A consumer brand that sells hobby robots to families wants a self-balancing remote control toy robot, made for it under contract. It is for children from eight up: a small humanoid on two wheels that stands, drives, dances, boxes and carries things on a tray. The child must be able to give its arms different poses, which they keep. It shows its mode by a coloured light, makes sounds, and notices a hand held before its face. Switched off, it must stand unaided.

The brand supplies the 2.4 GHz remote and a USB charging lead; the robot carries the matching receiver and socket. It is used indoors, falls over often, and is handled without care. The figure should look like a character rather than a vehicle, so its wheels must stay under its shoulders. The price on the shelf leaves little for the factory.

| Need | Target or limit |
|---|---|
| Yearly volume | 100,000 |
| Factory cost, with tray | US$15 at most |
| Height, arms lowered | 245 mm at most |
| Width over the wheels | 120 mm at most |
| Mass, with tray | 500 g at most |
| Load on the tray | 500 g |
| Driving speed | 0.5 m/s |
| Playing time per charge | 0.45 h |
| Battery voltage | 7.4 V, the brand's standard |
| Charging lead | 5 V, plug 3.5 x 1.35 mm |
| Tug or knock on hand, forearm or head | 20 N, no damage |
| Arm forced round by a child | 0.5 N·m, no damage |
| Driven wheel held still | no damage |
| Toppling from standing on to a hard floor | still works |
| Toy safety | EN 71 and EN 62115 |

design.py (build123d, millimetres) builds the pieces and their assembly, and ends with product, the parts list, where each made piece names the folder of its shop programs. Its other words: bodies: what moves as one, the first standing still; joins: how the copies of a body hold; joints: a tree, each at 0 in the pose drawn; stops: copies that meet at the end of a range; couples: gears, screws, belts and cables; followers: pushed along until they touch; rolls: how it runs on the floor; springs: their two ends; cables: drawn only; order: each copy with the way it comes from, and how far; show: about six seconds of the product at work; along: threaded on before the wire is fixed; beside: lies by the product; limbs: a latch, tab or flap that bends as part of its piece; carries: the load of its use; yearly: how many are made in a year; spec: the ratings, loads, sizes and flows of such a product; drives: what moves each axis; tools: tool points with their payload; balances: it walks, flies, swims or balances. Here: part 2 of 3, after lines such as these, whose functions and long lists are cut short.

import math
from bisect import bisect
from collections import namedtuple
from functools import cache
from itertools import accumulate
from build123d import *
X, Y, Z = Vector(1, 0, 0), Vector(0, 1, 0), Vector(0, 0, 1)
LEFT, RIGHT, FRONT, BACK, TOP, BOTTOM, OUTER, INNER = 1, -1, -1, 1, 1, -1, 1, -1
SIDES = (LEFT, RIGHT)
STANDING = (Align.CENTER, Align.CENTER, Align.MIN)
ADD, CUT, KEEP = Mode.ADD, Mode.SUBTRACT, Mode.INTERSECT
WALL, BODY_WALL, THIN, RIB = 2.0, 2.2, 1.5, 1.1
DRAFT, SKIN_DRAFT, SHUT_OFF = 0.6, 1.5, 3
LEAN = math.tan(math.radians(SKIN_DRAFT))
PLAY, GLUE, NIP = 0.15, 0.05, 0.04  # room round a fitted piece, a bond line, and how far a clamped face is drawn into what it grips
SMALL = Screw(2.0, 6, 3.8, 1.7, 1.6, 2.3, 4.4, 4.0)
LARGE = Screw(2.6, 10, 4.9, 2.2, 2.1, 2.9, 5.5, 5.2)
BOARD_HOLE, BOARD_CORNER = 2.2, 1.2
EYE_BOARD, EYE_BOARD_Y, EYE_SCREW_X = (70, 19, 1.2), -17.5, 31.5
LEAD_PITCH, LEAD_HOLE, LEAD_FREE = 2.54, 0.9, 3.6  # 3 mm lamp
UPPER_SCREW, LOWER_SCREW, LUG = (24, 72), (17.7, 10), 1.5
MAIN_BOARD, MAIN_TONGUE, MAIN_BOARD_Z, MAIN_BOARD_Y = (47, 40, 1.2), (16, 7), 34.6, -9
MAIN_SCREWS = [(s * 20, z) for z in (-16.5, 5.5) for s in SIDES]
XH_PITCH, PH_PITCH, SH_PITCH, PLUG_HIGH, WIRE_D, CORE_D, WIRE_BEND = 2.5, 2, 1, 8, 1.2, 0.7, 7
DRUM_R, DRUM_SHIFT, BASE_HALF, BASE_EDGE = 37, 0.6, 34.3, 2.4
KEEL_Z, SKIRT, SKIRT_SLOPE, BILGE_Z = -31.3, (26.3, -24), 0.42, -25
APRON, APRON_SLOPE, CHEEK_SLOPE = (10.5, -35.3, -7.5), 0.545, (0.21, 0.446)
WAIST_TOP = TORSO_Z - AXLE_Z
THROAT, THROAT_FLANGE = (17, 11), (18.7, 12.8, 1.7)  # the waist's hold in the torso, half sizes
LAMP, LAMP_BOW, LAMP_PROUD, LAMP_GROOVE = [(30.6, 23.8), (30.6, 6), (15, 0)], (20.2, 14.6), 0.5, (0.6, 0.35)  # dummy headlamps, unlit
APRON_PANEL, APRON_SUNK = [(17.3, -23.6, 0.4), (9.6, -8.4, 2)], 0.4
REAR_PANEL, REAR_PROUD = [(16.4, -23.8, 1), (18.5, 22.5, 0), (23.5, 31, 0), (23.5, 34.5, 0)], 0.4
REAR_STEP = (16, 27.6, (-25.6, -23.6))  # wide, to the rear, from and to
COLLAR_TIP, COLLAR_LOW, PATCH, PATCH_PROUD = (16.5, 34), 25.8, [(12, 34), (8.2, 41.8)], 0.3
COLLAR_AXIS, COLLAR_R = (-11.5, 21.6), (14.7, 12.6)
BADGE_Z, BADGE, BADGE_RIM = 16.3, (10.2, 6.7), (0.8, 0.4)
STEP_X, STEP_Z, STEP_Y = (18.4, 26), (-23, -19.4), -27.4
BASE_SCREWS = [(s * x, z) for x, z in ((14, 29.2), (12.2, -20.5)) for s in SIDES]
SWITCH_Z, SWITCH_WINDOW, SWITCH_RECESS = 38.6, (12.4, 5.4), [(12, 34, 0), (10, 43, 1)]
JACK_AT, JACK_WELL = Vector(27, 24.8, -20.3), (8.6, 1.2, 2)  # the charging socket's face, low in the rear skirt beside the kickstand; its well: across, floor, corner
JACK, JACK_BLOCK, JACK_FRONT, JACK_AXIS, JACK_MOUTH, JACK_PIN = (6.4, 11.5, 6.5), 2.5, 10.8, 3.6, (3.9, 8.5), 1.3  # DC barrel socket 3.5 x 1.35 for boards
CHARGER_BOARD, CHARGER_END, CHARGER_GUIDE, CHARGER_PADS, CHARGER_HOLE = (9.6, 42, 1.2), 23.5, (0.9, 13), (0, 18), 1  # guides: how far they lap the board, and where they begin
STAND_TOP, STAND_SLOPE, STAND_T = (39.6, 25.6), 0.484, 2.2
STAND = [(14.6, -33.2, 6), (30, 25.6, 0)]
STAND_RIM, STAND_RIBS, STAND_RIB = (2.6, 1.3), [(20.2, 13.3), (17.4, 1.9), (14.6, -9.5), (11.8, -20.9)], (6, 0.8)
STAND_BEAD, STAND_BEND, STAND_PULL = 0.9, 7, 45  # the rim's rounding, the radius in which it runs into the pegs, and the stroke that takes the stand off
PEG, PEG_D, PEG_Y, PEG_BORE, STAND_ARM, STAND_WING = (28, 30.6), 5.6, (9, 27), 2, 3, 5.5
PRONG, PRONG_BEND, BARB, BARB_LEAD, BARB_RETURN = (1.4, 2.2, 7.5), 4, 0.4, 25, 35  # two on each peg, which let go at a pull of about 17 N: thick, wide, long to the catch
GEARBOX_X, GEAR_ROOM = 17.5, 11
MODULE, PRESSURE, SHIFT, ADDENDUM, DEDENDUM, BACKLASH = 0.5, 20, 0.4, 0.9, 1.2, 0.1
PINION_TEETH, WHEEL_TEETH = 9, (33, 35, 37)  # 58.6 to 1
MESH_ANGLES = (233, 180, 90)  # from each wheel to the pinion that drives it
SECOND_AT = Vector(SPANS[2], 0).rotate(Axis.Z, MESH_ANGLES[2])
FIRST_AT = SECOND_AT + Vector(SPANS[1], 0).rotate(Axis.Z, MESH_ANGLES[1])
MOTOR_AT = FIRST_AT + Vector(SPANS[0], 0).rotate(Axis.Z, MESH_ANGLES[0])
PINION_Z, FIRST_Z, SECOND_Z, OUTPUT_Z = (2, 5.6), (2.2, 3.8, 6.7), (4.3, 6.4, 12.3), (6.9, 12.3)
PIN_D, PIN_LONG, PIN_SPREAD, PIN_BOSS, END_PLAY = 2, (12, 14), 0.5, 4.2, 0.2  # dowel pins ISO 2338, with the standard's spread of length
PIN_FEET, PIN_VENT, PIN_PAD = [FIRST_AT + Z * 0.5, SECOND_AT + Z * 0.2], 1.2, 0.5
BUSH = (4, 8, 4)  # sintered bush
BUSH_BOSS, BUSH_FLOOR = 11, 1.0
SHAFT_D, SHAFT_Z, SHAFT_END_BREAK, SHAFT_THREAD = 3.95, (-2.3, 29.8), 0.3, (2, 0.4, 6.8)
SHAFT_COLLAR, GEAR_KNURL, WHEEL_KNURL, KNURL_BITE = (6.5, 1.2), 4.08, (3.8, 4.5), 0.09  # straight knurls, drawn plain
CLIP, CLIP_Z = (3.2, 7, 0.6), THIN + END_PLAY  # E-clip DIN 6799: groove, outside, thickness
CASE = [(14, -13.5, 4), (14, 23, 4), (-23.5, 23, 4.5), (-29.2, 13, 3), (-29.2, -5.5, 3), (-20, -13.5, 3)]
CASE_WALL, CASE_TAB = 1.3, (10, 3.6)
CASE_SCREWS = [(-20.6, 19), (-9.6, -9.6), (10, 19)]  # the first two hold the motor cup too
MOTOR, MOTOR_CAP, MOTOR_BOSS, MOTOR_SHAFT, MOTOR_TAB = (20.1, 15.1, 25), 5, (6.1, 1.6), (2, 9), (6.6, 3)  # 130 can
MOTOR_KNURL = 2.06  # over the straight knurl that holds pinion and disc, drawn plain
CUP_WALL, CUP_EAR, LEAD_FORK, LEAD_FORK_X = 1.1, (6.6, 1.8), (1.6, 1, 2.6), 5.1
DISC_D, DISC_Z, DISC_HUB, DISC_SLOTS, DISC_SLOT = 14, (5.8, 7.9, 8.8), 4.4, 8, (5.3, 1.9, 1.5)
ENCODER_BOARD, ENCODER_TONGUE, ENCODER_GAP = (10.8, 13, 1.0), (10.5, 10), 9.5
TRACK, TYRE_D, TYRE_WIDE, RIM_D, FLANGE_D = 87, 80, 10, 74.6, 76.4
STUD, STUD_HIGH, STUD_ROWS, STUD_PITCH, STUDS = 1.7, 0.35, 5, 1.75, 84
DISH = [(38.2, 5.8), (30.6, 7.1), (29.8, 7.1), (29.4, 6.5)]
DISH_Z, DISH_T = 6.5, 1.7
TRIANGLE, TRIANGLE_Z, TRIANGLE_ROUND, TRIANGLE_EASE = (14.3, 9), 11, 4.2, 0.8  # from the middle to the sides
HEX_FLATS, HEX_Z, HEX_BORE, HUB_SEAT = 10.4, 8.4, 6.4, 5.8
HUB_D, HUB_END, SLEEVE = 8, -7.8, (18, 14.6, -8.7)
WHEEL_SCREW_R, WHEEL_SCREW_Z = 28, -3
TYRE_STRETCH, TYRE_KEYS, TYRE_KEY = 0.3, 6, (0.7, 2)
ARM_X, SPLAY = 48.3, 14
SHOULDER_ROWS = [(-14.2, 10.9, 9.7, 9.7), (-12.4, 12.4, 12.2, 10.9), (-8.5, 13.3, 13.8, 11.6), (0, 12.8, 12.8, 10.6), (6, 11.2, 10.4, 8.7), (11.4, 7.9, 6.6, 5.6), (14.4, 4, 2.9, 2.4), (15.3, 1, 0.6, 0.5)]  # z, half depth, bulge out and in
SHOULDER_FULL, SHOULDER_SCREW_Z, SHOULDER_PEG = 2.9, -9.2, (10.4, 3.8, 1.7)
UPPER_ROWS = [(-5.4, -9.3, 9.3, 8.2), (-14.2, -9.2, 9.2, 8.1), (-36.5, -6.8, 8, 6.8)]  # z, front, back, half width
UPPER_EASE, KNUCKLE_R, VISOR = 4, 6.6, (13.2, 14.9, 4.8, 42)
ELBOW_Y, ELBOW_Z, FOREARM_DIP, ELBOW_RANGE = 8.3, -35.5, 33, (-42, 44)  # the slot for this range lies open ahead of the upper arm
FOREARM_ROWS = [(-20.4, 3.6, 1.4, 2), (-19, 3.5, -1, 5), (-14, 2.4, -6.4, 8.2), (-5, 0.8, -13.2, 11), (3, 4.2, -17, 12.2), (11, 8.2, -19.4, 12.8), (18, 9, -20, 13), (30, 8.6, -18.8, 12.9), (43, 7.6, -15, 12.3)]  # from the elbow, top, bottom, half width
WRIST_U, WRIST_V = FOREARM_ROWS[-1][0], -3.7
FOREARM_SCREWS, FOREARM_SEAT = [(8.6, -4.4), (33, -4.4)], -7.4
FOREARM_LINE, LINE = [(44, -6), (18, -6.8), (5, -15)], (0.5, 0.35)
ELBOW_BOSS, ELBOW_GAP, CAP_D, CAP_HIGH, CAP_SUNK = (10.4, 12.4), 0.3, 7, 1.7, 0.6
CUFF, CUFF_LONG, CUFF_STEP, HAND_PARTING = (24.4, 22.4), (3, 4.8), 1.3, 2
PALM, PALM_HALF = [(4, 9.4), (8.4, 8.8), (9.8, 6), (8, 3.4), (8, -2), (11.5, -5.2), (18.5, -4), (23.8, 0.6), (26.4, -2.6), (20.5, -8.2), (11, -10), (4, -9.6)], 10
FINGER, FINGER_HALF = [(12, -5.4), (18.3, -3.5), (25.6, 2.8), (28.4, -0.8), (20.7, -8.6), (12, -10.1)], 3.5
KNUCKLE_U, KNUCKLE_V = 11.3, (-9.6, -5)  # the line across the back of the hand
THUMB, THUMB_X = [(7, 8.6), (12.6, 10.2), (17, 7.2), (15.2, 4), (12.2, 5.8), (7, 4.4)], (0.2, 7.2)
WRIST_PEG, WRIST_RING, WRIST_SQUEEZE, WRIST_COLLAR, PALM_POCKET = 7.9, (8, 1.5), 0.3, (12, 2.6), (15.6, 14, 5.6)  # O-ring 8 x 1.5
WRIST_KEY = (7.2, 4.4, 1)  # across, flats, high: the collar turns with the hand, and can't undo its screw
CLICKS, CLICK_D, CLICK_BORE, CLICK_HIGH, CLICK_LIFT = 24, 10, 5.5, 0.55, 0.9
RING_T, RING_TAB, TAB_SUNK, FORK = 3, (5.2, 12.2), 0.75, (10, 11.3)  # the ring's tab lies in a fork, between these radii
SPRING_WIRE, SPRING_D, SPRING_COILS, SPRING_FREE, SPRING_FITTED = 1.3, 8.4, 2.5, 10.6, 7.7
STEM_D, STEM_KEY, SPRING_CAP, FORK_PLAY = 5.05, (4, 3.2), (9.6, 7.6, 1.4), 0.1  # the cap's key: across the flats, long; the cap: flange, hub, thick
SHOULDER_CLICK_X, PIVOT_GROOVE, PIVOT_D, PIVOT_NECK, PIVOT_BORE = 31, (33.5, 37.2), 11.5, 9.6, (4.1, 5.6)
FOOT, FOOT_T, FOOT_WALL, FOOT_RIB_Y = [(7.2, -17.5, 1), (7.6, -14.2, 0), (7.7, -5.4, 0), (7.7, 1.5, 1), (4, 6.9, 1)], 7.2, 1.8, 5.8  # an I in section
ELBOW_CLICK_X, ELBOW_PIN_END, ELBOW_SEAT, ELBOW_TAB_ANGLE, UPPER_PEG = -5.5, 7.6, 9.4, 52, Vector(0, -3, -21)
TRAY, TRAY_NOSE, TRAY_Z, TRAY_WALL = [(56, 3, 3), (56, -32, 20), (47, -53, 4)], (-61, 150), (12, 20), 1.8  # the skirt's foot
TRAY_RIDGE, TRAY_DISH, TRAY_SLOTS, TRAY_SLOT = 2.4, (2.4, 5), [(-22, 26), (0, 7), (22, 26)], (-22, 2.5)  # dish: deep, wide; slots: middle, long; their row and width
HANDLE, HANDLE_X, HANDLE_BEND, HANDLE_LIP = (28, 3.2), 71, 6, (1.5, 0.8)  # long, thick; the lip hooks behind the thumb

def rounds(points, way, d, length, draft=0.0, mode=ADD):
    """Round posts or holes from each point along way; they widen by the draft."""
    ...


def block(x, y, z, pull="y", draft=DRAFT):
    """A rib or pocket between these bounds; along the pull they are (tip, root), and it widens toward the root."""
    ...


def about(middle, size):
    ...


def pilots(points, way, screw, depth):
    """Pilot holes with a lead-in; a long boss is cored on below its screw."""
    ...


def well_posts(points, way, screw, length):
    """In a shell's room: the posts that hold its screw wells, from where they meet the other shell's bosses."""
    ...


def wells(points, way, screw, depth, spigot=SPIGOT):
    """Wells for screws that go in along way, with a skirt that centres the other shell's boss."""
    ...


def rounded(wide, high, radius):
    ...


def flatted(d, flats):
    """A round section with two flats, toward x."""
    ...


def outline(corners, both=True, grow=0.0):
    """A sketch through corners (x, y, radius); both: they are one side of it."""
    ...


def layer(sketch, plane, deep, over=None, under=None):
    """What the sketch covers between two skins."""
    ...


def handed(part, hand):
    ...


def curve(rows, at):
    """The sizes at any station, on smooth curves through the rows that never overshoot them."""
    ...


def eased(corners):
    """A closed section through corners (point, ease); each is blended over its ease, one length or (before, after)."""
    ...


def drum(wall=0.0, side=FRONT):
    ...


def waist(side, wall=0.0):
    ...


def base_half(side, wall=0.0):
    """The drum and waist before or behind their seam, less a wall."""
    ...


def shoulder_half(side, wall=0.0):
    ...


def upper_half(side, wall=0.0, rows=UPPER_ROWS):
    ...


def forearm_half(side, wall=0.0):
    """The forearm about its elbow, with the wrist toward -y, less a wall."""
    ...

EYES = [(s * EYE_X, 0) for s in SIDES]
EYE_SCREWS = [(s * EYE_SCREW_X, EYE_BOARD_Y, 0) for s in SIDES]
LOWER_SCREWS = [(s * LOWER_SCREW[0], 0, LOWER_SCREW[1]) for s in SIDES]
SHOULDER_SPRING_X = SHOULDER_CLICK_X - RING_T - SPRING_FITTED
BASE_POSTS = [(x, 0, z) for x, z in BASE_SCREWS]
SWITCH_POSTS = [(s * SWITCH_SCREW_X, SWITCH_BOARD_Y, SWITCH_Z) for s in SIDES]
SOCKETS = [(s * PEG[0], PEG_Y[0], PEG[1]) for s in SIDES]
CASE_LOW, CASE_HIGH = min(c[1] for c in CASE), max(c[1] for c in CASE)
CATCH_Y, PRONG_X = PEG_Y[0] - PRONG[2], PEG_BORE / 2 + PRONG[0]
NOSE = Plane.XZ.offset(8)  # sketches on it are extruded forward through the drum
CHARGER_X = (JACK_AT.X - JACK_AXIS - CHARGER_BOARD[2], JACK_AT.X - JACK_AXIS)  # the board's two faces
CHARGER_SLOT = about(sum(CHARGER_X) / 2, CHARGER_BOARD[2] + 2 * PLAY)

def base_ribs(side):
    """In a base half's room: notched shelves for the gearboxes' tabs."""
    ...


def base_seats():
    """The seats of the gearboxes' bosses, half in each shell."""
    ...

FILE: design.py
def base_shell(side, room, *relief):
    """The torso's screws wedge its floor between the waist's ridge and the lips of the throat's flange, so the inertial sensor can't rock on the drives."""
    floor = WAIST_TOP + BODY_WALL + LEAN * THROAT_FLANGE[1] - NIP  # the underside of the lips
    with BuildPart() as shell:
        add([base_half(side), *relief])
        add(block(about(0, 2 * THROAT[0] - 0.2), (side * THROAT[1], 0), (WAIST_TOP - 1, floor + 0.5), draft=SHUT_OFF))
        add(block(about(0, 2 * THROAT_FLANGE[0]), (side * THROAT_FLANGE[1], 0), (floor, floor + THROAT_FLANGE[2])))
        add(room, mode=CUT)
        add(block(about(0, 2 * (THROAT[0] - 4)), (side * (THROAT[1] - WALL), -side), (WAIST_TOP - WALL - 1, floor + 4), draft=SHUT_OFF), mode=CUT)
        add(base_seats(), mode=CUT)
    return shell.part


def lamp_outline(hand, grow=0.0):
    with BuildSketch() as sketch:
        with BuildLine():
            Polyline(*[(hand * x, z) for x, z in LAMP])
            ThreePointArc(*[(hand * x, z) for x, z in (LAMP[-1], LAMP_BOW, LAMP[0])])
        make_face()
        for (x, z), r in zip(LAMP, (0.8, 4, 0.8)):
            fillet(sketch.vertices().sort_by_distance((hand * x, z, 0))[0], r)
        if grow:
            offset(amount=grow)
    return sketch.sketch


def collar_outline(grow=0.0):
    with BuildSketch() as sketch:
        with BuildLine():
            tips = [(s * COLLAR_TIP[0], COLLAR_TIP[1]) for s in (RIGHT, LEFT)]
            ThreePointArc(tips[0], (0, COLLAR_LOW), tips[1])
            Polyline(tips[1], *PATCH, *[(-x, z) for x, z in PATCH[::-1]], tips[0])
        make_face()
        fillet(sketch.vertices().filter_by(lambda v: abs(v.X) != PATCH[0][0]), 0.6)
        if grow:
            offset(amount=grow)
    return sketch.sketch


def collar_bulge(wall=0.0):
    """The collar that swells between drum and waist, less a wall."""
    tip, middle, end = COLLAR_TIP[0] + 1, COLLAR_R[0] - wall, COLLAR_R[1] - wall
    with BuildPart() as dome:
        with BuildSketch(Plane((0, *COLLAR_AXIS))):
            with BuildLine():
                ThreePointArc((-tip, end), (0, middle), (tip, end))
                Polyline((tip, end), (tip, 0), (-tip, 0), (-tip, end))
            make_face()
        revolve(axis=Axis((0, *COLLAR_AXIS), X))
        if not wall:
            add([waist(FRONT, -PATCH_PROUD), drum(-PATCH_PROUD)])
    return layer(collar_outline(-wall / 2), NOSE, 32, dome.part)


def lamp(hand):
    with BuildPart() as pillow:
        add(layer(lamp_outline(hand), NOSE, 32, drum(-LAMP_PROUD), drum(WALL / 2)))
        fillet(pillow.faces().filter_by(lambda face: face.geom_type == GeomType.CYLINDER and face.area > 100).sort_by(Axis.Y)[0].edges(), LAMP_PROUD)
    return pillow.part


def make_base_front():
    stop_y = CHARGER_END - CHARGER_BOARD[1] - 0.1
    with BuildPart() as room:
        add([base_half(FRONT, WALL), collar_bulge(WALL)])
        base_ribs(FRONT)
        rounds([Vector(p) + Y for p in BASE_POSTS], -Y, LARGE.boss, 36, DRAFT, CUT)
        with BuildPart(mode=CUT):  # a forked rib holds the charger board's end against the push of the plug
            add(block((CHARGER_SLOT[0] - THIN, CHARGER_SLOT[1] + THIN), (stop_y + 1.5, -36), about(JACK_AT.Z, THIN)))
            add(block(CHARGER_SLOT, (stop_y, stop_y + 2), about(JACK_AT.Z, 2 * THIN), draft=12), mode=CUT)
    with BuildSketch() as badge:
        with Locations((0, BADGE_Z)):
            Ellipse(*BADGE)
            Ellipse(BADGE[0] - BADGE_RIM[0], BADGE[1] - BADGE_RIM[0], mode=CUT)
    with BuildPart() as recess:
        extrude(NOSE * outline(APRON_PANEL), 32, dir=-Y)
        split(bisect_by=Plane(APRON, z_dir=(0, -1, -APRON_SLOPE)).offset(-APRON_SUNK))
    with BuildPart() as shell:
        add(base_shell(FRONT, room.part, collar_bulge()))
        for s in SIDES:
            add(block([s * x for x in STEP_X], (STEP_Y, STEP_Y + 3.4), STEP_Z, draft=4))
            add(layer(lamp_outline(s, LAMP_GROOVE[0]), NOSE, 32, under=drum(LAMP_GROOVE[1])), mode=CUT)
            add(lamp(s))
        add(layer(badge.sketch, NOSE, 32, under=drum(BADGE_RIM[1])), mode=CUT)
        add(recess.part, mode=CUT)
        pilots(BASE_POSTS[:2], -Y, LARGE, 16)
        pilots(BASE_POSTS[2:], -Y, LARGE, 22)
    return shell.part


def jack_well(wall=0.0, behind=0.0):
    """The well round the charging plug, with so much wall and floor."""
    with BuildPart() as well:
        with BuildSketch(Plane(JACK_AT - Y * behind, x_dir=X, z_dir=Y)):
            RectangleRounded(JACK_WELL[0] + 2 * wall, JACK_WELL[0] + 2 * wall, JACK_WELL[2] + wall)
        extrude(amount=12, taper=-DRAFT)
    return well.part


def make_base_rear():
    floor = JACK_AT.Y - JACK_WELL[1]  # the charger board ends here, and its socket looks through
    with BuildPart() as room:
        add(base_half(BACK, WALL))
        base_ribs(BACK)
        well_posts([Vector(p) - Y for p in BASE_POSTS], -Y, LARGE, 36)
        rounds(SWITCH_POSTS, Y, SMALL.boss, 14, DRAFT, CUT)
        rounds([Vector(p) - Y * THIN for p in SOCKETS], Y, PEG_D + 2 * THIN + 0.2, 20, DRAFT, CUT)
        add([block(about(x, 2 * (PRONG_X + RIB)), (CATCH_Y, y), about(z, PRONG[1] + 0.4 + 2 * RIB)) for x, y, z in SOCKETS], mode=CUT)
        add(jack_well(RIB, JACK_WELL[1]), mode=CUT)
        with BuildPart(mode=CUT):  # guides for the edges of the charger board
            for k, root in ((TOP, CASE_LOW - 1), (BOTTOM, KEEL_Z)):
                add(block((CHARGER_SLOT[0] - RIB, CHARGER_SLOT[1] + RIB), (CHARGER_GUIDE[1], 32), (JACK_AT.Z + k * (CHARGER_BOARD[0] / 2 - CHARGER_GUIDE[0]), root)))
            add(block((CHARGER_SLOT[0] - RIB, CHARGER_SLOT[1] + RIB), (floor, 32), about(JACK_AT.Z, CHARGER_BOARD[0])))
            add(block(CHARGER_SLOT, (floor, CHARGER_GUIDE[1] - 1), about(JACK_AT.Z, CHARGER_BOARD[0] + PLAY)), mode=CUT)
            add(block(CHARGER_SLOT, (CHARGER_GUIDE[1] + 0.9, CHARGER_GUIDE[1]), about(JACK_AT.Z, CHARGER_BOARD[0] + PLAY), draft=25), mode=CUT)
        add([block((s * BASE_SCREWS[0][0], s * (GEARBOX_X - 0.25)), (-1, 30), (CASE_HIGH + 0.4, BASE_SCREWS[0][1])) for s in SIDES], mode=CUT)  # ties the wells to the shelves
    with BuildPart() as panel:
        add(layer(outline(REAR_PANEL), Plane.XZ.offset(-12), -30, drum(-REAR_PROUD, BACK)))
        split(bisect_by=Plane((0, *SKIRT), z_dir=(0, 1, -SKIRT_SLOPE)).offset(REAR_PROUD), keep=Keep.BOTTOM)
    with BuildPart() as shell:
        add(base_shell(BACK, room.part, panel.part))
        for x, _, z in LOWER_SCREWS:  # lugs, clamped by the torso's lower screws
            with BuildSketch(Plane.XZ):
                with Locations((x, WAIST_TOP + z - 1.7)):
                    RectangleRounded(7, 10.6, 1.5)
                with Locations((x, WAIST_TOP + z)):
                    Circle(LARGE.clear / 2 + 0.1, mode=CUT)
            extrude(amount=-LUG)
        add(block(about(0, REAR_STEP[0]), (REAR_STEP[1], SKIRT[0] - 1.2), REAR_STEP[2], draft=4))
        wells(BASE_POSTS, -Y, LARGE, 34)
        pilots(SWITCH_POSTS, Y, SMALL, 9)
        rounds(SOCKETS, Y, PEG_D + 0.2, 20, DRAFT, CUT)
        add([block(about(x, 2 * PRONG_X + 0.04), (CATCH_Y, y), about(z, PRONG[1] + 0.4)) for x, y, z in SOCKETS], mode=CUT)
        add(jack_well(), mode=CUT)
        add(block(about(CHARGER_X[1] + JACK[2] / 2, JACK[2] + 2 * PLAY), (JACK_AT.Y, floor), about(JACK_AT.Z, JACK[0] + 2 * PLAY)), mode=CUT)
        add(layer(outline(SWITCH_RECESS), Plane.XZ.offset(-25), 15, under=[waist(BACK, 0.8), drum(0, BACK)]), mode=CUT)
        extrude(Plane.XZ.offset(-14) * Pos(0, SWITCH_Z) * rounded(*SWITCH_WINDOW, 0.5), 8, dir=Y, mode=CUT)
    return shell.part


def stand_plane(back=0.0):
    """The kickstand's front face, or a face so far behind it."""
    return Plane((0, STAND_TOP[0] - STAND_T + back, STAND_TOP[1]), x_dir=-X, z_dir=(0, 1, STAND_SLOPE))


def stand_layer(sketch, front, back):
    with BuildPart() as sheet:
        extrude(Plane.XZ.offset(8 - STAND_TOP[0]) * sketch, 42, dir=Y, taper=DRAFT)
        split(bisect_by=stand_plane(front))
        split(bisect_by=stand_plane(back), keep=Keep.BOTTOM)
    return sheet.part


def make_kickstand():
    y, z = STAND_TOP
    rim, knee = y + STAND_RIM[1], PEG[1] + 0.8
    arm = [(PEG_Y[1] - 3, PEG[1] + 2), (rim - (knee - z) * STAND_SLOPE, knee, STAND_BEND), (rim + STAND_SLOPE, z - 1), (y + STAND_WING * STAND_SLOPE - 1, z - STAND_WING), (DRUM_R - 3, z - STAND_WING + 1), (PEG_Y[1] - 3, PEG[1] - 1.8)]
    longer = [STAND[0], (STAND[1][0] + 3.2, STAND[1][1] + 12, 0)]
    face = stand_plane(STAND_T - 0.2)
    crest = CATCH_Y - 0.05 - BARB / math.tan(math.radians(BARB_RETURN))
    tip = crest - (BARB + 0.1) / math.tan(math.radians(BARB_LEAD))
    prong = [(PEG_BORE / 2, PEG_Y[0] + 1), (PRONG_X, PEG_Y[0] + 1), (PRONG_X, CATCH_Y - 0.05), (PRONG_X + BARB, crest), (PRONG_X - 0.1, tip), (PEG_BORE / 2 + 0.12, tip)]
    with BuildPart() as stand:
        add(stand_layer(outline(STAND), 0, STAND_T + STAND_RIM[1]))
        add(stand_layer(outline(longer, grow=-STAND_RIM[0]), STAND_T, 10), mode=CUT)
        fillet(stand.faces().sort_by(Axis(Vector(), face.z_dir))[-1].edges().filter_by(lambda e: e.center().Z < z - 1), STAND_BEAD)
        for half, at in STAND_RIBS:
            extrude(face * Pos(0, (at - z) * math.hypot(1, STAND_SLOPE)) * rounded(2 * half, STAND_RIB[0], 2), STAND_RIB[1] + 0.2, taper=40)
        for s in SIDES:
            with BuildPart():
                extrude(Plane.YZ * outline(arm, both=False), 40, both=True)
                add(block(about(s * PEG[0], STAND_ARM - 0.3), (PEG_Y[1] - 4, y + 10), (0, PEG[1] + 5)), mode=KEEP)
                extrude(Plane.XZ * outline(longer, grow=-0.2), 2 * y, dir=Y, mode=KEEP)
        rounds(SOCKETS, Y, PEG_D, PEG_Y[1] - PEG_Y[0], DRAFT)
        chamfer(stand.faces().group_by(Axis.Y)[0].edges(), 0.3)
        rounds(SOCKETS, Y, PEG_BORE - 0.1, PEG_Y[1] - PEG_Y[0] - WALL, -DRAFT, CUT)
        with BuildPart():
            for peg, s in ((peg, s) for peg in SOCKETS for s in SIDES):
                extrude(Plane.XY.offset(PEG[1]) * outline([(peg[0] + s * x, along) for x, along in prong], both=False), PRONG[1], both=True)
            add(block(about(0, 4 * PEG[0]), (CATCH_Y - 3, PEG_Y[1]), about(PEG[1], PRONG[1] - 0.2)), mode=KEEP)
    return stand.part


# ---------------------------------------------------------------- gearbox

CASE_FLOOR = THIN + GEAR_ROOM
CASE_POSTS = [(x, y, THIN) for x, y in CASE_SCREWS]
ENCODER_X = MOTOR_AT.X - ENCODER_GAP  # the board's face


def teeth(count):
    """An involute spur gear with a tooth on +x; pinions are shifted out and wheels in."""
    shift, angle = SHIFT if count == PINION_TEETH else -SHIFT, math.radians(PRESSURE)
    pitch = MODULE * count / 2
    base, tip, root = pitch * math.cos(angle), pitch + MODULE * (ADDENDUM + shift), pitch - MODULE * (DEDENDUM - shift)
    half = (math.pi / 2 + 2 * shift * math.tan(angle) - BACKLASH / MODULE / 2) / count + math.tan(angle) - angle
    start = max(base, root)

    def flank(r, k, side):
        roll = math.acos(min(base / r, 1))
        return Vector(r, 0).rotate(Axis.Z, 360 * k / count + side * math.degrees(half - math.tan(roll) + roll))

    edges = []
    for k in range(count):
        for side in (-1, 1):
            edges.append(Edge.make_three_point_arc(*(flank(r, k, side) for r in (start, (start + tip) / 2, tip))))
            if root < base:
                edges.append(Edge.make_line(flank(root, k, side), flank(base, k, side)))
        edges += [Edge.make_line(flank(tip, k, -1), flank(tip, k, 1)), Edge.make_line(flank(root, k, 1), flank(root, k + 1, -1))]
    return Face(Wire(edges))


def gear_turns():
    """The angles of output gear, second and first cluster and pinion at which their teeth mesh."""
    turns = [0.0]
    for count, toward in zip(WHEEL_TEETH[::-1], MESH_ANGLES[::-1]):
        turns.append((toward + 180 - (0.5 - (toward - turns[-1]) * count / 360) * 360 / PINION_TEETH) % (360 / PINION_TEETH))
    return turns


def cluster(count, z):
    with BuildPart() as gear:
        extrude(teeth(count), z[1] - z[0], dir=Z)
        extrude(teeth(PINION_TEETH), z[2] - z[0], dir=Z)
        Hole(PIN_D / 2 + 0.05)
    return gear.part


def make_first_cluster_gear():
    return cluster(WHEEL_TEETH[0], FIRST_Z)


def make_second_cluster_gear():
    return cluster(WHEEL_TEETH[1], SECOND_Z)


def make_output_gear():
    wide = OUTPUT_Z[1] - OUTPUT_Z[0]
    with BuildPart() as gear:
        extrude(teeth(WHEEL_TEETH[2]), wide, dir=Z)
        with BuildSketch(Plane.XY.offset(THIN)):
            Circle(MODULE * WHEEL_TEETH[2] / 2 - 2.2)
            Circle(BUSH[0] / 2 + 1.8, mode=CUT)
        extrude(amount=wide - THIN, mode=CUT)
        rounds([(0, 0, wide)], -Z, BUSH[0] + 4, SHAFT_COLLAR[1], mode=CUT)  # the hub ends at the shaft's collar
        Hole((GEAR_KNURL - KNURL_BITE) / 2)
        rounds([(0, 0, wide - SHAFT_COLLAR[1])], -Z, GEAR_KNURL + 0.5, 0.4, -40, CUT)
    return gear.part


def make_pinion():
    with BuildPart() as pinion:
        extrude(teeth(PINION_TEETH), PINION_Z[1] - PINION_Z[0], dir=Z)
        Hole((MOTOR_KNURL - KNURL_BITE) / 2)
        rounds([(0, 0, 0)], Z, MOTOR_SHAFT[0] + 0.4, 0.4, -35, CUT)
    return pinion.part


def make_encoder_disc():
    with BuildPart() as disc:
        Cylinder(DISC_HUB / 2, DISC_Z[1] - DISC_Z[0], align=STANDING)
        with BuildSketch(Plane.XY.offset(DISC_Z[1] - DISC_Z[0])):
            Circle(DISC_D / 2)
            with PolarLocations(DISC_SLOT[0], DISC_SLOTS):
                Rectangle(*DISC_SLOT[1:], mode=CUT)
        extrude(amount=DISC_Z[2] - DISC_Z[1])
        Hole(MOTOR_SHAFT[0] / 2 - 0.015)
        rounds([(0, 0, 0)], Z, MOTOR_SHAFT[0] + 0.5, 0.4, -35, CUT)
    return disc.part


def shaft_profile():
    """Radius and height from the inner end: journal, the gear's knurl, collar, journal, the wheel's knurl."""
    journal, edge, collar = SHAFT_D / 2, SHAFT_END_BREAK, OUTPUT_Z[1] - SHAFT_COLLAR[1]
    seat = SHAFT_Z[1] - WHEEL_KNURL[1]
    steps = [(0, SHAFT_Z[0]), (journal - edge, SHAFT_Z[0]), (journal, SHAFT_Z[0] + edge), (journal, OUTPUT_Z[0] - 0.2), (GEAR_KNURL / 2, OUTPUT_Z[0]), (GEAR_KNURL / 2, collar), (SHAFT_COLLAR[0] / 2, collar), (SHAFT_COLLAR[0] / 2, OUTPUT_Z[1]),
             (journal, OUTPUT_Z[1]), (journal, seat - 0.2), (WHEEL_KNURL[0] / 2, seat), (WHEEL_KNURL[0] / 2, SHAFT_Z[1] - edge), (WHEEL_KNURL[0] / 2 - edge, SHAFT_Z[1]), (0, SHAFT_Z[1])]
    return [(r, z - SHAFT_Z[0]) for r, z in steps]


def make_output_shaft():
    """A pull on the wheel lays its collar on the outer bush, a push its clip on the inner one."""
    long = SHAFT_Z[1] - SHAFT_Z[0]
    with BuildPart() as shaft:
        with BuildSketch(Plane.XZ):
            Polygon(*shaft_profile(), align=None)
        revolve(axis=Axis.Z)
        fillet(shaft.edges().filter_by(GeomType.CIRCLE).group_by(SortBy.RADIUS)[-1], SHAFT_END_BREAK)
        with BuildSketch(Plane.XY.offset(CLIP_Z - SHAFT_Z[0])):
            Circle(SHAFT_D)
            Circle(CLIP[0] / 2, mode=CUT)
        extrude(amount=CLIP[2] + 0.05, mode=CUT)
        rounds([(0, 0, long)], -Z, SHAFT_THREAD[0], SHAFT_THREAD[2], mode=CUT)
        rounds([(0, 0, long)], -Z, SHAFT_THREAD[0] - SHAFT_THREAD[1], SHAFT_THREAD[2] + 1, mode=CUT)
    return shaft.part

def make_motor_plate():
    bush_z = THIN - BUSH[2]
    with BuildPart() as plate:
        extrude(outline(CASE, both=False), THIN, dir=Z)
        extrude(Pos(0, (CASE_LOW + CASE_HIGH) / 2) * rounded(CASE_TAB[0], CASE_HIGH - CASE_LOW + 2 * CASE_TAB[1], 1), THIN)
        rounds([(0, 0, bush_z - BUSH_FLOOR)], Z, BUSH_BOSS, BUSH[2], DRAFT)
        rounds([(0, 0, bush_z)], Z, BUSH[1] - 0.06, BUSH[2], mode=CUT)
        rounds([(0, 0, THIN)], -Z, BUSH[1] + 0.6, 0.5, -35, CUT)
        for foot, z in zip(PIN_FEET, (FIRST_Z[0] - END_PLAY, SECOND_Z[0] - END_PLAY)):
            rounds([(foot.X, foot.Y, z)], -Z, PIN_BOSS, z - 1, DRAFT)
            rounds([(foot.X, foot.Y, z)], -Z, PIN_D + 0.4, 0.3, -35, CUT)
        rounds([SECOND_AT], -Z, PIN_BOSS, 2 * PIN_PAD)
        rounds(PIN_FEET, Z, PIN_D - 0.02, GEAR_ROOM, mode=CUT)
        rounds(PIN_FEET, -Z, PIN_VENT, THIN, mode=CUT)
        rounds([MOTOR_AT], Z, MOTOR_BOSS[0] + 0.1, THIN, mode=CUT)
        rounds([(x, y, 0) for x, y in CASE_SCREWS], Z, LARGE.clear, THIN, mode=CUT)
        add(block((ENCODER_X + 0.05, ENCODER_X - 5), about(MOTOR_AT.Y, ENCODER_TONGUE[1] + 0.3), (0, THIN), draft=0), mode=CUT)
    return plate.part


def make_gear_case():
    top = CASE_FLOOR + THIN
    with BuildPart() as room:
        extrude(Plane.XY.offset(THIN) * outline(CASE, both=False, grow=-CASE_WALL), GEAR_ROOM, dir=Z, taper=DRAFT)
        rounds(CASE_POSTS, Z, LARGE.boss + 0.6, GEAR_ROOM, DRAFT, CUT)
        rounds([FIRST_AT + Z * (FIRST_Z[2] + END_PLAY)], Z, PIN_BOSS, GEAR_ROOM, DRAFT, CUT)
        add(block((ENCODER_X + 0.15, ENCODER_X + 0.15 + RIB), about(MOTOR_AT.Y, ENCODER_BOARD[1] - 3), (CASE_FLOOR - 1.1, top), "z"), mode=CUT)
    with BuildPart() as case:
        extrude(Plane.XY.offset(THIN) * outline(CASE, both=False), top - THIN, dir=Z, taper=DRAFT)
        rounds([(0, 0, top)], Z, BUSH_BOSS + 0.04, BUSH[2] + BUSH_FLOOR - THIN, -DRAFT)
        rounds([SECOND_AT + Z * top], Z, PIN_BOSS + 1, PIN_PAD)
        add(room.part, mode=CUT)
        rounds([(0, 0, CASE_FLOOR)], Z, BUSH[1] - 0.06, BUSH[2], mode=CUT)
        rounds([(0, 0, CASE_FLOOR)], Z, BUSH[1] + 0.6, 0.5, -35, CUT)
        rounds([(0, 0, CASE_FLOOR)], Z, BUSH[0] + 0.8, 2 * BUSH[2], mode=CUT)
        rounds([PIN_FEET[0] + Z * (PIN_LONG[0] + PIN_SPREAD + 0.1)], -Z, PIN_D - 0.02, GEAR_ROOM, mode=CUT)  # both pins are tight at both ends, and dowel the case
        rounds([FIRST_AT + Z * CASE_FLOOR], Z, PIN_VENT, THIN, mode=CUT)
        rounds([SECOND_AT + Z * CASE_FLOOR], Z, PIN_D - 0.02, THIN + PIN_PAD, mode=CUT)
        rounds([FIRST_AT + Z * (FIRST_Z[2] + END_PLAY)], Z, PIN_D + 0.6, 1.2, -15, CUT)
        rounds([SECOND_AT + Z * CASE_FLOOR], Z, PIN_D + 0.4, 0.3, -45, CUT)
        pilots(CASE_POSTS, Z, LARGE, GEAR_ROOM - 0.5)
    return case.part


def can(grow=0.0):
    """The section of a 130 motor."""
    return flatted(MOTOR[0] + 2 * grow, MOTOR[1] + 2 * grow)


def make_motor_cup():
    """About the motor's axis; it holds the can against the motor plate, and grips each lead in a fork."""
    ears = [Vector(x, y) - MOTOR_AT for x, y in CASE_SCREWS[:2]]
    with BuildPart() as cup:
        extrude(can(CUP_WALL + 0.35), MOTOR[2] + CUP_WALL, dir=-Z, taper=DRAFT)
        with BuildSketch():
            for ear in ears:
                SlotCenterPoint(ear * 0.75, ear, CUP_EAR[0])
        extrude(amount=-CUP_EAR[1])
        extrude(can(0.35), MOTOR[2], dir=-Z, taper=DRAFT, mode=CUT)
        rounds(ears, -Z, LARGE.clear, CUP_EAR[1], mode=CUT)
        extrude(Plane.XY.offset(-MOTOR[2]) * rounded(MOTOR_BOSS[0] + 1.5, 2 * MOTOR_TAB[0] + 3, 2), -CUP_WALL, mode=CUT)
        for y in (s * MOTOR_TAB[0] + k * (WIRE_D + LEAD_FORK[1]) / 2 for s in (1, -1) for k in (1, -1)):
            add(block(about(LEAD_FORK_X, LEAD_FORK[0]), about(y, LEAD_FORK[1]), (-MOTOR[2] - CUP_WALL - LEAD_FORK[2], -MOTOR[2] - CUP_WALL / 2), "z", 1))
    return cup.part


# ---------------------------------------------------------------- wheel

WHEEL_POSTS = [(X * WHEEL_SCREW_R).rotate(Axis.Z, 60 + 120 * k) + Z * WHEEL_SCREW_Z for k in range(3)]
SHAFT_END = GEARBOX_X + SHAFT_Z[1] - TRACK / 2


def triangle(outer, inner):
    """A ring with three sides, a corner toward +x."""
    with BuildSketch() as ring:
        for size, mode in ((outer, ADD), (inner, CUT)):
            with BuildSketch(mode=mode) as one:
                RegularPolygon(size, 3, major_radius=False)
                fillet(one.vertices(), max(TRIANGLE_ROUND - TRIANGLE[0] + size, 0.6))
    return ring.sketch


def tyre_keys(grow=0.0):
    """Ribs on the rim that keep the tyre from creeping round."""
    with BuildPart() as keys:
        with PolarLocations(0, TYRE_KEYS, 180 / TYRE_KEYS):
            add(block((RIM_D / 2 - 1, RIM_D / 2 + TYRE_KEY[0] - 0.1 + grow), about(0, TYRE_KEY[1] + 2 * grow), (-TYRE_WIDE / 2 - grow, TYRE_WIDE / 2), "z"))
    return keys.part


def make_wheel():
    half, rim = TYRE_WIDE / 2, RIM_D / 2
    draft = TYRE_WIDE * math.tan(math.radians(DRAFT))
    with BuildPart() as wheel:
        with BuildSketch(Plane.XZ):
            Polygon((0, DISH_Z - DISH_T), (DISH[-1][0], DISH_Z - DISH_T), (rim - THIN - draft, half - 0.9), (rim - THIN, -half), (rim - draft, -half), (rim, half - 0.3), (FLANGE_D / 2, half - 0.3), *DISH, (0, DISH_Z), align=None)
        revolve(axis=Axis.Z)
        extrude(Plane.XY.offset(DISH_Z) * triangle(*TRIANGLE), TRIANGLE_Z - DISH_Z, dir=Z, taper=2)
        fillet(wheel.faces().sort_by(Axis.Z)[-1].edges(), TRIANGLE_EASE)
        with BuildSketch(Plane.XY.offset(DISH_Z)):
            RegularPolygon(HEX_FLATS / 2, 6, major_radius=False)
        extrude(amount=HEX_Z - DISH_Z)
        rounds([(0, 0, HUB_END)], Z, HUB_D, DISH_Z - 1 - HUB_END, DRAFT)
        rounds(WHEEL_POSTS, Z, SMALL.boss, DISH_Z - 1 - WHEEL_SCREW_Z, DRAFT)
        with PolarLocations(0, 3):
            add(block((HUB_D / 2 - 0.5, rim - 1), about(0, RIB), (0, half), "z"))
        add(tyre_keys())
        extrude(Plane.XY * triangle(TRIANGLE[0] - 1.6, TRIANGLE[1] + 1.6), TRIANGLE_Z - DISH_T, dir=Z, taper=DRAFT, mode=CUT)  # cores the hub out
        rounds([(0, 0, HUB_SEAT)], Z, HEX_BORE, HEX_Z, mode=CUT)
        rounds([(0, 0, SHAFT_END)], Z, SMALL.clear, HEX_Z, mode=CUT)
        rounds([(0, 0, SHAFT_END)], -Z, WHEEL_KNURL[0] - KNURL_BITE, WHEEL_KNURL[1], mode=CUT)  # the hub screw draws this seat onto the shaft's knurl
        rounds([(0, 0, SHAFT_END - WHEEL_KNURL[1])], Z, SHAFT_D + 0.05, 0.4, -25, CUT)
        rounds([(0, 0, SHAFT_END - WHEEL_KNURL[1])], -Z, SHAFT_D + 0.05, SHAFT_END - HUB_END, DRAFT, CUT)
        rounds([(0, 0, HUB_END)], Z, BUSH[0] + 0.8, 0.5, -40, CUT)
        pilots(WHEEL_POSTS, Z, SMALL, 7)
    return wheel.part


def make_wheel_back():
    half, lip = TYRE_WIDE / 2, RIM_D / 2 - THIN - PLAY
    with BuildPart() as back:
        with BuildSketch(Plane.XZ):
            Polygon((SLEEVE[1] / 2, -half), (SLEEVE[1] / 2 + 0.1, SLEEVE[2]), (SLEEVE[0] / 2 - 0.1, SLEEVE[2]), (SLEEVE[0] / 2, -half - THIN), (FLANGE_D / 2 - 1.5, -half - THIN), (FLANGE_D / 2, -half - 0.9), (FLANGE_D / 2, -half),
                    (lip, -half), (lip, THIN - half), (lip - RIB, THIN - half), (lip - RIB, -half), align=None)
        revolve(axis=Axis.Z)
        rounds(WHEEL_POSTS, -Z, SMALL.well + 2 * RIB, half + WHEEL_SCREW_Z + 0.5)
        wells(WHEEL_POSTS, Z, SMALL, 4, 0)
    return back.part


def make_tyre():
    """Its bore is drawn as moulded; the rim stretches it."""
    half, bore, tread = TYRE_WIDE / 2 - 0.15, RIM_D / 2 - TYRE_STRETCH, TYRE_D / 2 - STUD_HIGH
    with BuildPart() as tyre:
        with BuildSketch(Plane.XZ):
            with Locations(((tread + bore) / 2, -0.15)):
                Rectangle(tread - bore, 2 * half)
        revolve(axis=Axis.Z)
        chamfer(tyre.edges().filter_by(GeomType.CIRCLE).group_by(SortBy.RADIUS)[-1], 0.4)
        add(tyre_keys(0.05), mode=CUT)
        spots = [(360 * (k + row % 2 / 2 + 0.25) / STUDS, (row - (STUD_ROWS - 1) / 2) * STUD_PITCH - 0.15) for row in range(STUD_ROWS) for k in range(STUDS)]
        with BuildPart(mode=Mode.PRIVATE) as stud:
            with BuildSketch(Plane.YZ.offset(tread - 0.1)):
                RegularPolygon(STUD / 2 + 0.1, 6)
            extrude(amount=STUD_HIGH + 0.1, taper=35)
        with Locations(*[Location((0, 0, z), turn) for turn, z in spots]):
            add(stud.part)
    return tyre.part


# ---------------------------------------------------------------- arm

ELBOW = Vector(0, ELBOW_Y, ELBOW_Z)
ELBOW_HALF = UPPER_ROWS[-1][3]
FOREARM_POSTS = [(FOREARM_SEAT, -u, v) for u, v in FOREARM_SCREWS]
SHOULDER_POST = Vector(0, 0, SHOULDER_SCREW_Z)
TAB_WAY = Z.rotate(Axis.X, ELBOW_TAB_ANGLE)


@cache
def click_grooves():
    """Cuts radial teeth about z = 0 in what lies below; a groove lies on +x."""
    slope, side = CLICK_HIGH / CLICK_D, math.tan(math.pi / CLICKS)
    ends = [Wire.make_polygon([(r, 0, -slope * r), (r, 2 * side * r, 3 * slope * r), (r, -2 * side * r, 3 * slope * r)]) for r in (CLICK_BORE / 2 - 1, CLICK_D / 2 + 0.6)]
    with BuildPart() as grooves:
        with PolarLocations(0, CLICKS):
            add(Solid.make_loft(ends, ruled=True))
    return grooves.part


def clicks(plane, bore, deep):
    """A toothed tube: its teeth lie about the plane and point along it."""
    with BuildPart() as tube:
        rounds([(0, 0, -deep)], Z, CLICK_D, deep + CLICK_HIGH / 2 + 0.01)
        add(click_grooves(), mode=CUT)
        Hole(bore / 2)
    return plane * tube.part


def make_detent_ring():
    with BuildPart() as ring:
        add(clicks(Plane.XY.rotated((0, 0, 180 / CLICKS)), CLICK_BORE, RING_T))
        add(block((CLICK_BORE / 2, RING_TAB[1]), about(0, RING_TAB[0]), (-RING_T, -TAB_SUNK), draft=0))
        Hole(CLICK_BORE / 2)
    return ring.part


def make_detent_spring():
    with BuildPart() as spring:
        Cylinder(SPRING_D / 2, SPRING_FITTED, align=STANDING)
        Hole(SPRING_D / 2 - SPRING_WIRE)
    return spring.part


def foot_slot(depth):
    """The way of the shoulder's screw boss through the pivot's foot: it is drawn along the shoulder axis, and so is long across it."""
    wide, middle = LARGE.boss + 0.2, SHOULDER_POST.rotate(Axis.Y, -SPLAY)
    with BuildPart() as slot:
        with BuildSketch(Plane.YZ.offset(middle.X - FOOT_T / 2 - 1.2)):
            with Locations((0, middle.Z)):
                SlotOverall(wide + FOOT_T * math.sin(math.radians(SPLAY)), wide, 90)
        extrude(amount=depth, taper=-DRAFT)
    return slot.part


def make_shoulder_pivot():
    """About the arm's origin, along the shoulder axis; its foot leans with the arm, and its stem carries the detent's ring and spring."""
    teeth_x, stem_end, neck0, neck1 = (x - ARM_X for x in (SHOULDER_CLICK_X, SHOULDER_SPRING_X, *PIVOT_GROOVE))
    reach, key_end = max(c[0] for c in FOOT) + 0.2, stem_end - STEM_KEY[1]
    lean, inner = reach * math.tan(math.radians(DRAFT)), FOOT_T / 2 - FOOT_WALL
    section = [(inner - lean, -FOOT_WALL / 2), (inner, -reach), (FOOT_T / 2 - lean, -reach), (FOOT_T / 2, 0), (FOOT_T / 2 - lean, reach), (inner, reach), (inner - lean, FOOT_WALL / 2)]
    with BuildPart() as foot:
        extrude(outline(section), 20, both=True)
        extrude(Plane.YZ * outline(FOOT), FOOT_T, both=True, mode=KEEP)
    with BuildPart() as pivot:
        for d, start, end in ((PIVOT_D, neck1, -inner - 0.2), (PIVOT_NECK, neck0 - 1, inner + 0.2)):
            with BuildPart():
                rounds([X * start], X, d, FOOT_T - start)
                split(bisect_by=Plane((0, 0, 0), z_dir=X.rotate(Axis.Y, -SPLAY)).offset(end), keep=Keep.BOTTOM)
        add(foot.part.rotate(Axis.Y, -SPLAY))
        rounds([X * neck0], -X, PIVOT_D, neck0 - teeth_x - 0.5)
        add(clicks(Plane((teeth_x, 0, 0), x_dir=-Z, z_dir=-X), STEM_D - 1, neck0 - teeth_x))
        rounds([X * stem_end], X, STEM_D, neck0 - stem_end, DRAFT)
        extrude(Plane.YZ.offset(stem_end) * flatted(STEM_D, STEM_KEY[0]), STEM_KEY[1], dir=-X, taper=DRAFT)
        for d, start in zip(PIVOT_BORE, (neck0, neck1 + 1)):
            rounds([X * start], X, d, FOOT_T - start, DRAFT, CUT)
        pilots([X * key_end], X, LARGE, teeth_x - key_end + 0.5)
        add(foot_slot(2 * FOOT_T), mode=CUT)
    return pivot.part


def make_spring_cap():
    """It seats the shoulder's spring. Keyed tight on the stem's flats, it can't undo its screw."""
    flange, hub, thick = SPRING_CAP
    with BuildPart() as cap:
        Cylinder(flange / 2, thick, align=STANDING)
        rounds([(0, 0, 0)], Z, hub, STEM_KEY[1] + thick, -DRAFT)
        extrude(flatted(STEM_D + 0.1, STEM_KEY[0] - NIP), STEM_KEY[1] + GLUE, taper=DRAFT, mode=CUT)
        extrude(flatted(STEM_D + 0.6, STEM_KEY[0] + 0.5), 0.3, taper=40, mode=CUT)
        Hole(LARGE.clear / 2)
    return cap.part


def shoulder_shell(side, room):
    with BuildPart() as shell:
        add(shoulder_half(side))
        add(room, mode=CUT)
        add(shoulder_mouth(side), mode=CUT)
    return shell.part


def shoulder_mouth(side, grow=PLAY):
    _, front, back, half = UPPER_ROWS[0]
    corners = [(-side, front - grow, 0), (side * (half + grow), front - grow + half * LEAN, UPPER_EASE), (side * (half + grow), back + grow - half * LEAN, UPPER_EASE), (-side, back + grow, 0)]
    return Solid.extrude(Face(eased([((x, y, SHOULDER_ROWS[0][0] - 3), e) for x, y, e in corners])), Z * 8)


def make_shoulder_outer():
    tip = THIN + PLAY - UPPER_ROWS[0][3]
    with BuildPart() as room:
        add(shoulder_half(OUTER, THIN + 0.1))
        rounds([(-1, 0, SHOULDER_PEG[0])], X, SHOULDER_PEG[1], 14, DRAFT, CUT)
        add(block((UPPER_ROWS[0][3], 15), about(0, LARGE.boss + 4), about(SHOULDER_SCREW_Z, RIB), "x"), mode=CUT)  # bears on the upper arm
    with BuildPart() as shell:
        add(shoulder_shell(OUTER, room.part))
        rounds([SHOULDER_POST + X * tip], X, LARGE.boss, SHOULDER_ROWS[2][2] - 1.3 - tip, DRAFT)
        rounds([(0, 0, SHOULDER_PEG[0])], X, SHOULDER_PEG[2] + 0.15, 3, mode=CUT)
        pilots([SHOULDER_POST + X * tip], X, LARGE, 18)
    return shell.part


def pivot_hole():
    return Plane.YZ.offset(-4) * Pos(0, 2.7) * rounded(PIVOT_D + 0.4, PIVOT_D + 2, PIVOT_D / 2)


def make_shoulder_inner():
    pad = SHOULDER_POST - X * UPPER_ROWS[0][3]
    with BuildPart() as room:
        add(shoulder_half(INNER, THIN + 0.1))
        rounds([(1, 0, SHOULDER_PEG[0])], -X, SHOULDER_PEG[1], 14, DRAFT, CUT)
        rounds([pad], -X, LARGE.well + 2 * RIB, 5, DRAFT, CUT)
    with BuildPart() as shell:
        add(shoulder_shell(INNER, room.part))
        rounds([(-1, 0, SHOULDER_PEG[0])], X, SHOULDER_PEG[2], 2.8)
        rounds([pad + X], -X, LARGE.clear, 5, mode=CUT)
        rounds([pad - X * RIB], -X, LARGE.well, 5, mode=CUT)
        extrude(pivot_hole(), 10, both=True, mode=CUT)
    return shell.part


@cache
def upper_shell(side):
    """Half of the left upper arm: a tube with a knuckle, and a visor that covers the elbow as it opens."""
    with BuildPart() as room:
        add(upper_half(side, THIN))
        rounds([ELBOW - side * X], side * X, CLICK_D + 0.4, ELBOW_CLICK_X + RING_T + SPRING_FITTED + 1, -DRAFT)
        rounds([SHOULDER_POST + side * X * (FOOT_T / 2 - NIP)], side * X, LARGE.boss + 0.5 + 2 * RIB, 8, DRAFT, CUT)  # this pad and two ribs clamp the pivot's foot
        grip = FOOT_T / 2 - NIP - FOOT_RIB_Y * math.tan(math.radians(DRAFT))
        add([block((side * grip, side * 10), about(s * FOOT_RIB_Y, RIB), (UPPER_ROWS[0][0] - 0.4, FOOT[0][1]), "x") for s in (FRONT, BACK)], mode=CUT)
        rounds([UPPER_PEG - side * X], side * X, SHOULDER_PEG[1], 10, DRAFT, CUT)
        if side == INNER:  # the fork that keeps the detent ring from turning
            with Locations(Location(ELBOW, (ELBOW_TAB_ANGLE, 0, 0))):
                add([block((1, -10), (s * (RING_TAB[0] / 2 + FORK_PLAY + 0.05), s * 16), FORK, "x") for s in (1, -1)], mode=CUT)
                add(block((ELBOW_CLICK_X + 0.45, 0.5), about(0, RING_TAB[0] + 2 * FORK_PLAY), (0, FORK[0] - 1), "x"))
    with BuildSketch(Plane((0, ELBOW_Y, ELBOW_Z), x_dir=-Y, z_dir=-X)) as visor:
        Circle(VISOR[1])
        Circle(VISOR[0], mode=CUT)
        Polygon((0, 0), (Vector(30, 0).rotate(Axis.Z, -VISOR[3]).X, Vector(30, 0).rotate(Axis.Z, -VISOR[3]).Y), (30, 0), align=None, mode=KEEP)
    with BuildPart() as shell:
        add(upper_half(side))
        rounds([ELBOW], side * X, 2 * KNUCKLE_R, ELBOW_HALF + (ELBOW_GAP - 0.05 if side == OUTER else 0.05), -DRAFT)  # the spring's thrust is borne outside
        extrude(visor.sketch, VISOR[2], dir=side * X, taper=DRAFT)
        add(room.part, mode=CUT)
        if side == OUTER:
            rounds([SHOULDER_POST], X, LARGE.boss + 0.65, 10, -DRAFT, CUT)
            rounds([ELBOW], X, CLICK_BORE, 10, mode=CUT)
            rounds([ELBOW + X * (ELBOW_CLICK_X + RING_T + SPRING_FITTED)], X, CLICK_BORE + 0.6, 0.4, -40, CUT)
            rounds([UPPER_PEG], X, SHOULDER_PEG[2] + 0.15, 3, mode=CUT)
        else:
            rounds([UPPER_PEG - X], X, SHOULDER_PEG[2], 2.8)
            rounds([SHOULDER_POST], -X, LARGE.boss + 0.4, UPPER_ROWS[0][3] - THIN, -DRAFT, CUT)
            rounds([SHOULDER_POST], -X, LARGE.clear, 10, mode=CUT)
            rounds([ELBOW - X * 4], -X, CLICK_D + 0.25, 6, mode=CUT)
    return shell.part


def make_left_upper_arm_outer():
    return handed(upper_shell(OUTER), LEFT)


def make_left_upper_arm_inner():
    return handed(upper_shell(INNER), LEFT)


def make_right_upper_arm_outer():
    return handed(upper_shell(OUTER), RIGHT)


def make_right_upper_arm_inner():
    return handed(upper_shell(INNER), RIGHT)


def elbow_opening(side, grow=0.0):
    """The room that the upper arm sweeps through the forearm's top."""
    bent = Location((0, 0, 0), (-FOREARM_DIP - ELBOW_RANGE[0], 0, 0))
    with BuildPart() as opening:
        add(bent * Pos(-ELBOW) * upper_half(side, -ELBOW_GAP - grow, [(ELBOW_Z + 26, *curve(UPPER_ROWS[1:], ELBOW_Z + 26)), UPPER_ROWS[-1]]))
        add(block((side * (ELBOW_HALF + ELBOW_GAP + 0.3 + grow), -side), (KNUCKLE_R + ELBOW_GAP + grow, -8), (-3, 14), "x", SHUT_OFF))
    return opening.part


@cache
def forearm_shell(side):
    boss_x = side * (ELBOW_HALF + ELBOW_GAP)
    with BuildPart() as room:
        add(forearm_half(side, THIN))
        if side == INNER:
            well_posts(FOREARM_POSTS, X, SMALL, 8)
    with BuildSketch() as line:
        with BuildLine():
            Polyline(*[(-u, v) for u, v in FOREARM_LINE])
        trace(line_width=LINE[0])
    with BuildPart() as shell:
        add(forearm_half(side))
        add(room.part, mode=CUT)
        add(layer(line.sketch, Plane.YZ.offset(side * 10 - 5), 10, under=forearm_half(side, LINE[1])), mode=CUT)
        add(elbow_opening(side), mode=CUT)
        add(wrist_hole(), mode=CUT)
        if side == OUTER:
            rounds([(boss_x, 0, 0)], X, ELBOW_BOSS[0], ELBOW_BOSS[1] - boss_x, -DRAFT)
            rounds([X * ELBOW_PIN_END], -X, STEM_D + 0.2, ELBOW_PIN_END - boss_x, 10, CUT)
            rounds([X * boss_x], X, LARGE.clear, ELBOW_SEAT - boss_x, mode=CUT)
            rounds([X * ELBOW_SEAT], X, LARGE.well - 0.2, 5, DRAFT, CUT)
            rounds([X * (ELBOW_BOSS[1] - CAP_SUNK - GLUE)], X, CAP_D + 0.3, 2, mode=CUT)
            for post, (u, _) in zip(FOREARM_POSTS, FOREARM_SCREWS):
                rounds([post], X, SMALL.boss, curve(FOREARM_ROWS, u)[2] - 1 - FOREARM_SEAT, DRAFT)
            pilots(FOREARM_POSTS, X, SMALL, 14.5)
        else:
            rounds([(boss_x, 0, 0)], -X, ELBOW_BOSS[0], 4.4, -DRAFT)
            add(clicks(Plane((ELBOW_CLICK_X, 0, 0), x_dir=TAB_WAY.rotate(Axis.X, -FOREARM_DIP), z_dir=X), STEM_D - 1, ELBOW_CLICK_X - boss_x + 0.1))
            rounds([X * ELBOW_PIN_END], -X, STEM_D, ELBOW_PIN_END - boss_x + 0.5, DRAFT)
            chamfer(shell.edges().group_by(Axis.X)[-1], 0.3)
            pilots([X * ELBOW_PIN_END], -X, LARGE, 17.8)
            wells(FOREARM_POSTS, X, SMALL, 6, 0)
    return shell.part


def wrist_hole(grow=0.0):
    return Solid.make_cylinder(WRIST_PEG / 2 + 0.12 + grow, THIN + 2, Plane((0, -WRIST_U - 1, WRIST_V), z_dir=Y))


def make_left_forearm_outer():
    return handed(forearm_shell(OUTER), LEFT)


def make_left_forearm_inner():
    return handed(forearm_shell(INNER), LEFT)


def make_right_forearm_outer():
    return handed(forearm_shell(OUTER), RIGHT)


def make_right_forearm_inner():
    return handed(forearm_shell(INNER), RIGHT)


def make_elbow_cap():
    """It hides the elbow's screw."""
    with BuildPart() as cap:
        with BuildSketch(Plane.XZ):
            with BuildLine():
                rim = Polyline((0, CAP_HIGH), (0, 0), (CAP_D / 2, 0), (CAP_D / 2, 1))
                TangentArc(rim @ 0, rim @ 1, tangent=(1, 0))
            make_face()
        revolve(axis=Axis.Z)
    return cap.part


PEG_LONG = THIN + WRIST_RING[1] - WRIST_SQUEEZE


@cache
def hand():
    """The left hand about the middle of its wrist, fingers toward -y."""
    sections = []
    for u, inset in ((0, 0), (CUFF_LONG[0], 0), (CUFF_LONG[1], CUFF_STEP)):
        w, h = CUFF[0] / 2 - inset, CUFF[1] / 2 - inset
        corners = [(HAND_PARTING, h, 0), (w, h - 0.4, 4.4 - inset), (w, 0.4 - h, 6 - inset), (HAND_PARTING, -h, 0), (-w, 0.5 - h, 6 - inset), (-w, h - 0.5, 4.4 - inset)]
        sections.append(eased([((x, -u, z), ease) for x, z, ease in corners]))
    with BuildPart() as piece:
        add(Solid.make_loft(sections, ruled=True))
        for profile, (inner, outer) in ((PALM, about(0, 2 * PALM_HALF)), (FINGER, about(0, 2 * FINGER_HALF)), (THUMB, THUMB_X)):
            section = Plane.YZ.offset(HAND_PARTING) * outline([(-u, v) for u, v in profile], both=False)
            with BuildPart() as part:
                extrude(section, outer - HAND_PARTING, dir=X, taper=1)
                extrude(section, HAND_PARTING - inner, dir=-X, taper=1)
                chamfer(part.faces().filter_by(Axis.X).edges(), 0.8 if profile is PALM else 0.4)
        line, (low, high) = about(-KNUCKLE_U, LINE[0]), KNUCKLE_V
        for s in SIDES:
            add(block((HAND_PARTING, s * (PALM_HALF + 1)), line, (low - 2, low), "x", 1), mode=CUT)
            add(block((s * (PALM_HALF - LINE[1]), s * (PALM_HALF + 1)), line, (low, high), "x", 1), mode=CUT)
        extrude(Plane.XZ * rounded(*PALM_POCKET[:2], 3), PALM_POCKET[2], dir=-Y, taper=1, mode=CUT)
        rounds([(0, PEG_LONG, 0)], -Y, WRIST_PEG - 0.08, PEG_LONG + PALM_POCKET[2] + 0.5, DRAFT)
        extrude(Plane.XZ.offset(-PEG_LONG) * flatted(*WRIST_KEY[:2]), WRIST_KEY[2], dir=Y)
        pilots([(0, PEG_LONG + WRIST_KEY[2], 0)], -Y, SMALL, 8)
    return piece.part


def make_left_hand():
    return handed(hand(), LEFT)


def make_right_hand():
    return handed(hand(), RIGHT)


def make_wrist_collar():
    with BuildPart() as collar:
        Cylinder(WRIST_COLLAR[0] / 2, WRIST_COLLAR[1], align=STANDING)
        extrude(flatted(WRIST_KEY[0] + 0.2, WRIST_KEY[1] + 0.2), WRIST_KEY[2], mode=CUT)
        Hole(SMALL.clear / 2)
    return collar.part


# ---------------------------------------------------------------- tray


def tray_frustum(*levels):
    """Through the tray's outline at levels (z, inset)."""
    corners = [*TRAY, (0, *TRAY_NOSE), *[(-x, y, r) for x, y, r in TRAY[::-1]]]
    rings = [Pos(0, 0, z) * outline([(x, y, r + inset) for x, y, r in corners], both=False, grow=-inset) for z, inset in levels]
    return Solid.make_loft([ring.face().outer_wire() for ring in rings], ruled=True)


def make_tray():
    """Each handle lies on a hand's fingertips and under its thumb."""
    (low, high), (long, thick), (deep, slope) = TRAY_Z, HANDLE, TRAY_DISH
    rim, skirt, foot = high - low, TRAY_WALL * math.sqrt(2), TRAY[0][0]
    with BuildPart() as room:
        add(tray_frustum((low, skirt), (high - TRAY_WALL, rim + skirt - TRAY_WALL)))
        add(tray_frustum((high - TRAY_WALL, rim + TRAY_RIDGE - 0.4), (high - deep - TRAY_WALL, rim + TRAY_RIDGE + slope - 0.4)), mode=CUT)
    leg = [(foot - skirt + 0.1, low + 0.4), (foot - skirt + 0.3, 0, HANDLE_BEND), (HANDLE_X + 1, 0), (HANDLE_X + 1, thick), (foot, thick, HANDLE_BEND - thick), (foot - 0.2, low + 0.4)]
    with BuildPart() as handle:
        extrude(Plane.XZ.offset(-1) * outline(leg, both=False), long + 2, dir=-Y)
        add(block((foot + HANDLE_BEND / 2, HANDLE_X - 1.2), (-HANDLE_LIP[0], 1), (thick + HANDLE_LIP[1], thick - 1), "z", 10))
        extrude(Pos(HANDLE_X / 2, -long / 2) * rounded(HANDLE_X, long, 3), high, taper=-1, mode=KEEP)
    with BuildPart() as tray:
        add(tray_frustum((low, 0.3), (low + 0.7, 0.32), (high, rim)))
        add(tray_frustum((high, rim + TRAY_RIDGE), (high - deep, rim + TRAY_RIDGE + slope)), mode=CUT)
        add(room.part, mode=CUT)
        add([handle.part, handle.part.mirror(Plane.YZ)])
        with BuildSketch(Plane.XY.offset(low)):
            for x, length in TRAY_SLOTS:
                with Locations((x, TRAY_SLOT[0])):
                    SlotOverall(length, TRAY_SLOT[1])
        extrude(amount=rim, mode=CUT)
    return tray.part


# ---------------------------------------------------------------- boards


def board(size, screws=(), leads=(), lead_hole=0.0, tongue=None):
    """A bare board; a tongue (wide, long) hangs from its lower edge."""
    with BuildPart() as bare:
        with BuildSketch() as shape:
            Rectangle(*size[:2])
            if tongue:
                with Locations((0, -(size[1] + tongue[1]) / 2)):
                    Rectangle(*tongue)
            fillet(shape.vertices(), BOARD_CORNER if min(size[:2]) > 12 else BOARD_CORNER / 2)
            for spots, d in ((screws, BOARD_HOLE), (leads, lead_hole)):
                if spots:
                    with Locations(*spots):
                        Circle(d / 2, mode=CUT)
        extrude(amount=size[2])
    return bare.part


def make_main_board():
    return board(MAIN_BOARD, MAIN_SCREWS, tongue=MAIN_TONGUE)


def make_eye_board():
    return board(EYE_BOARD, [(x, 0) for x, _, _ in EYE_SCREWS], [(x + s * LEAD_PITCH / 2, 0) for x, _ in EYES for s in (1, -1)], LEAD_HOLE)
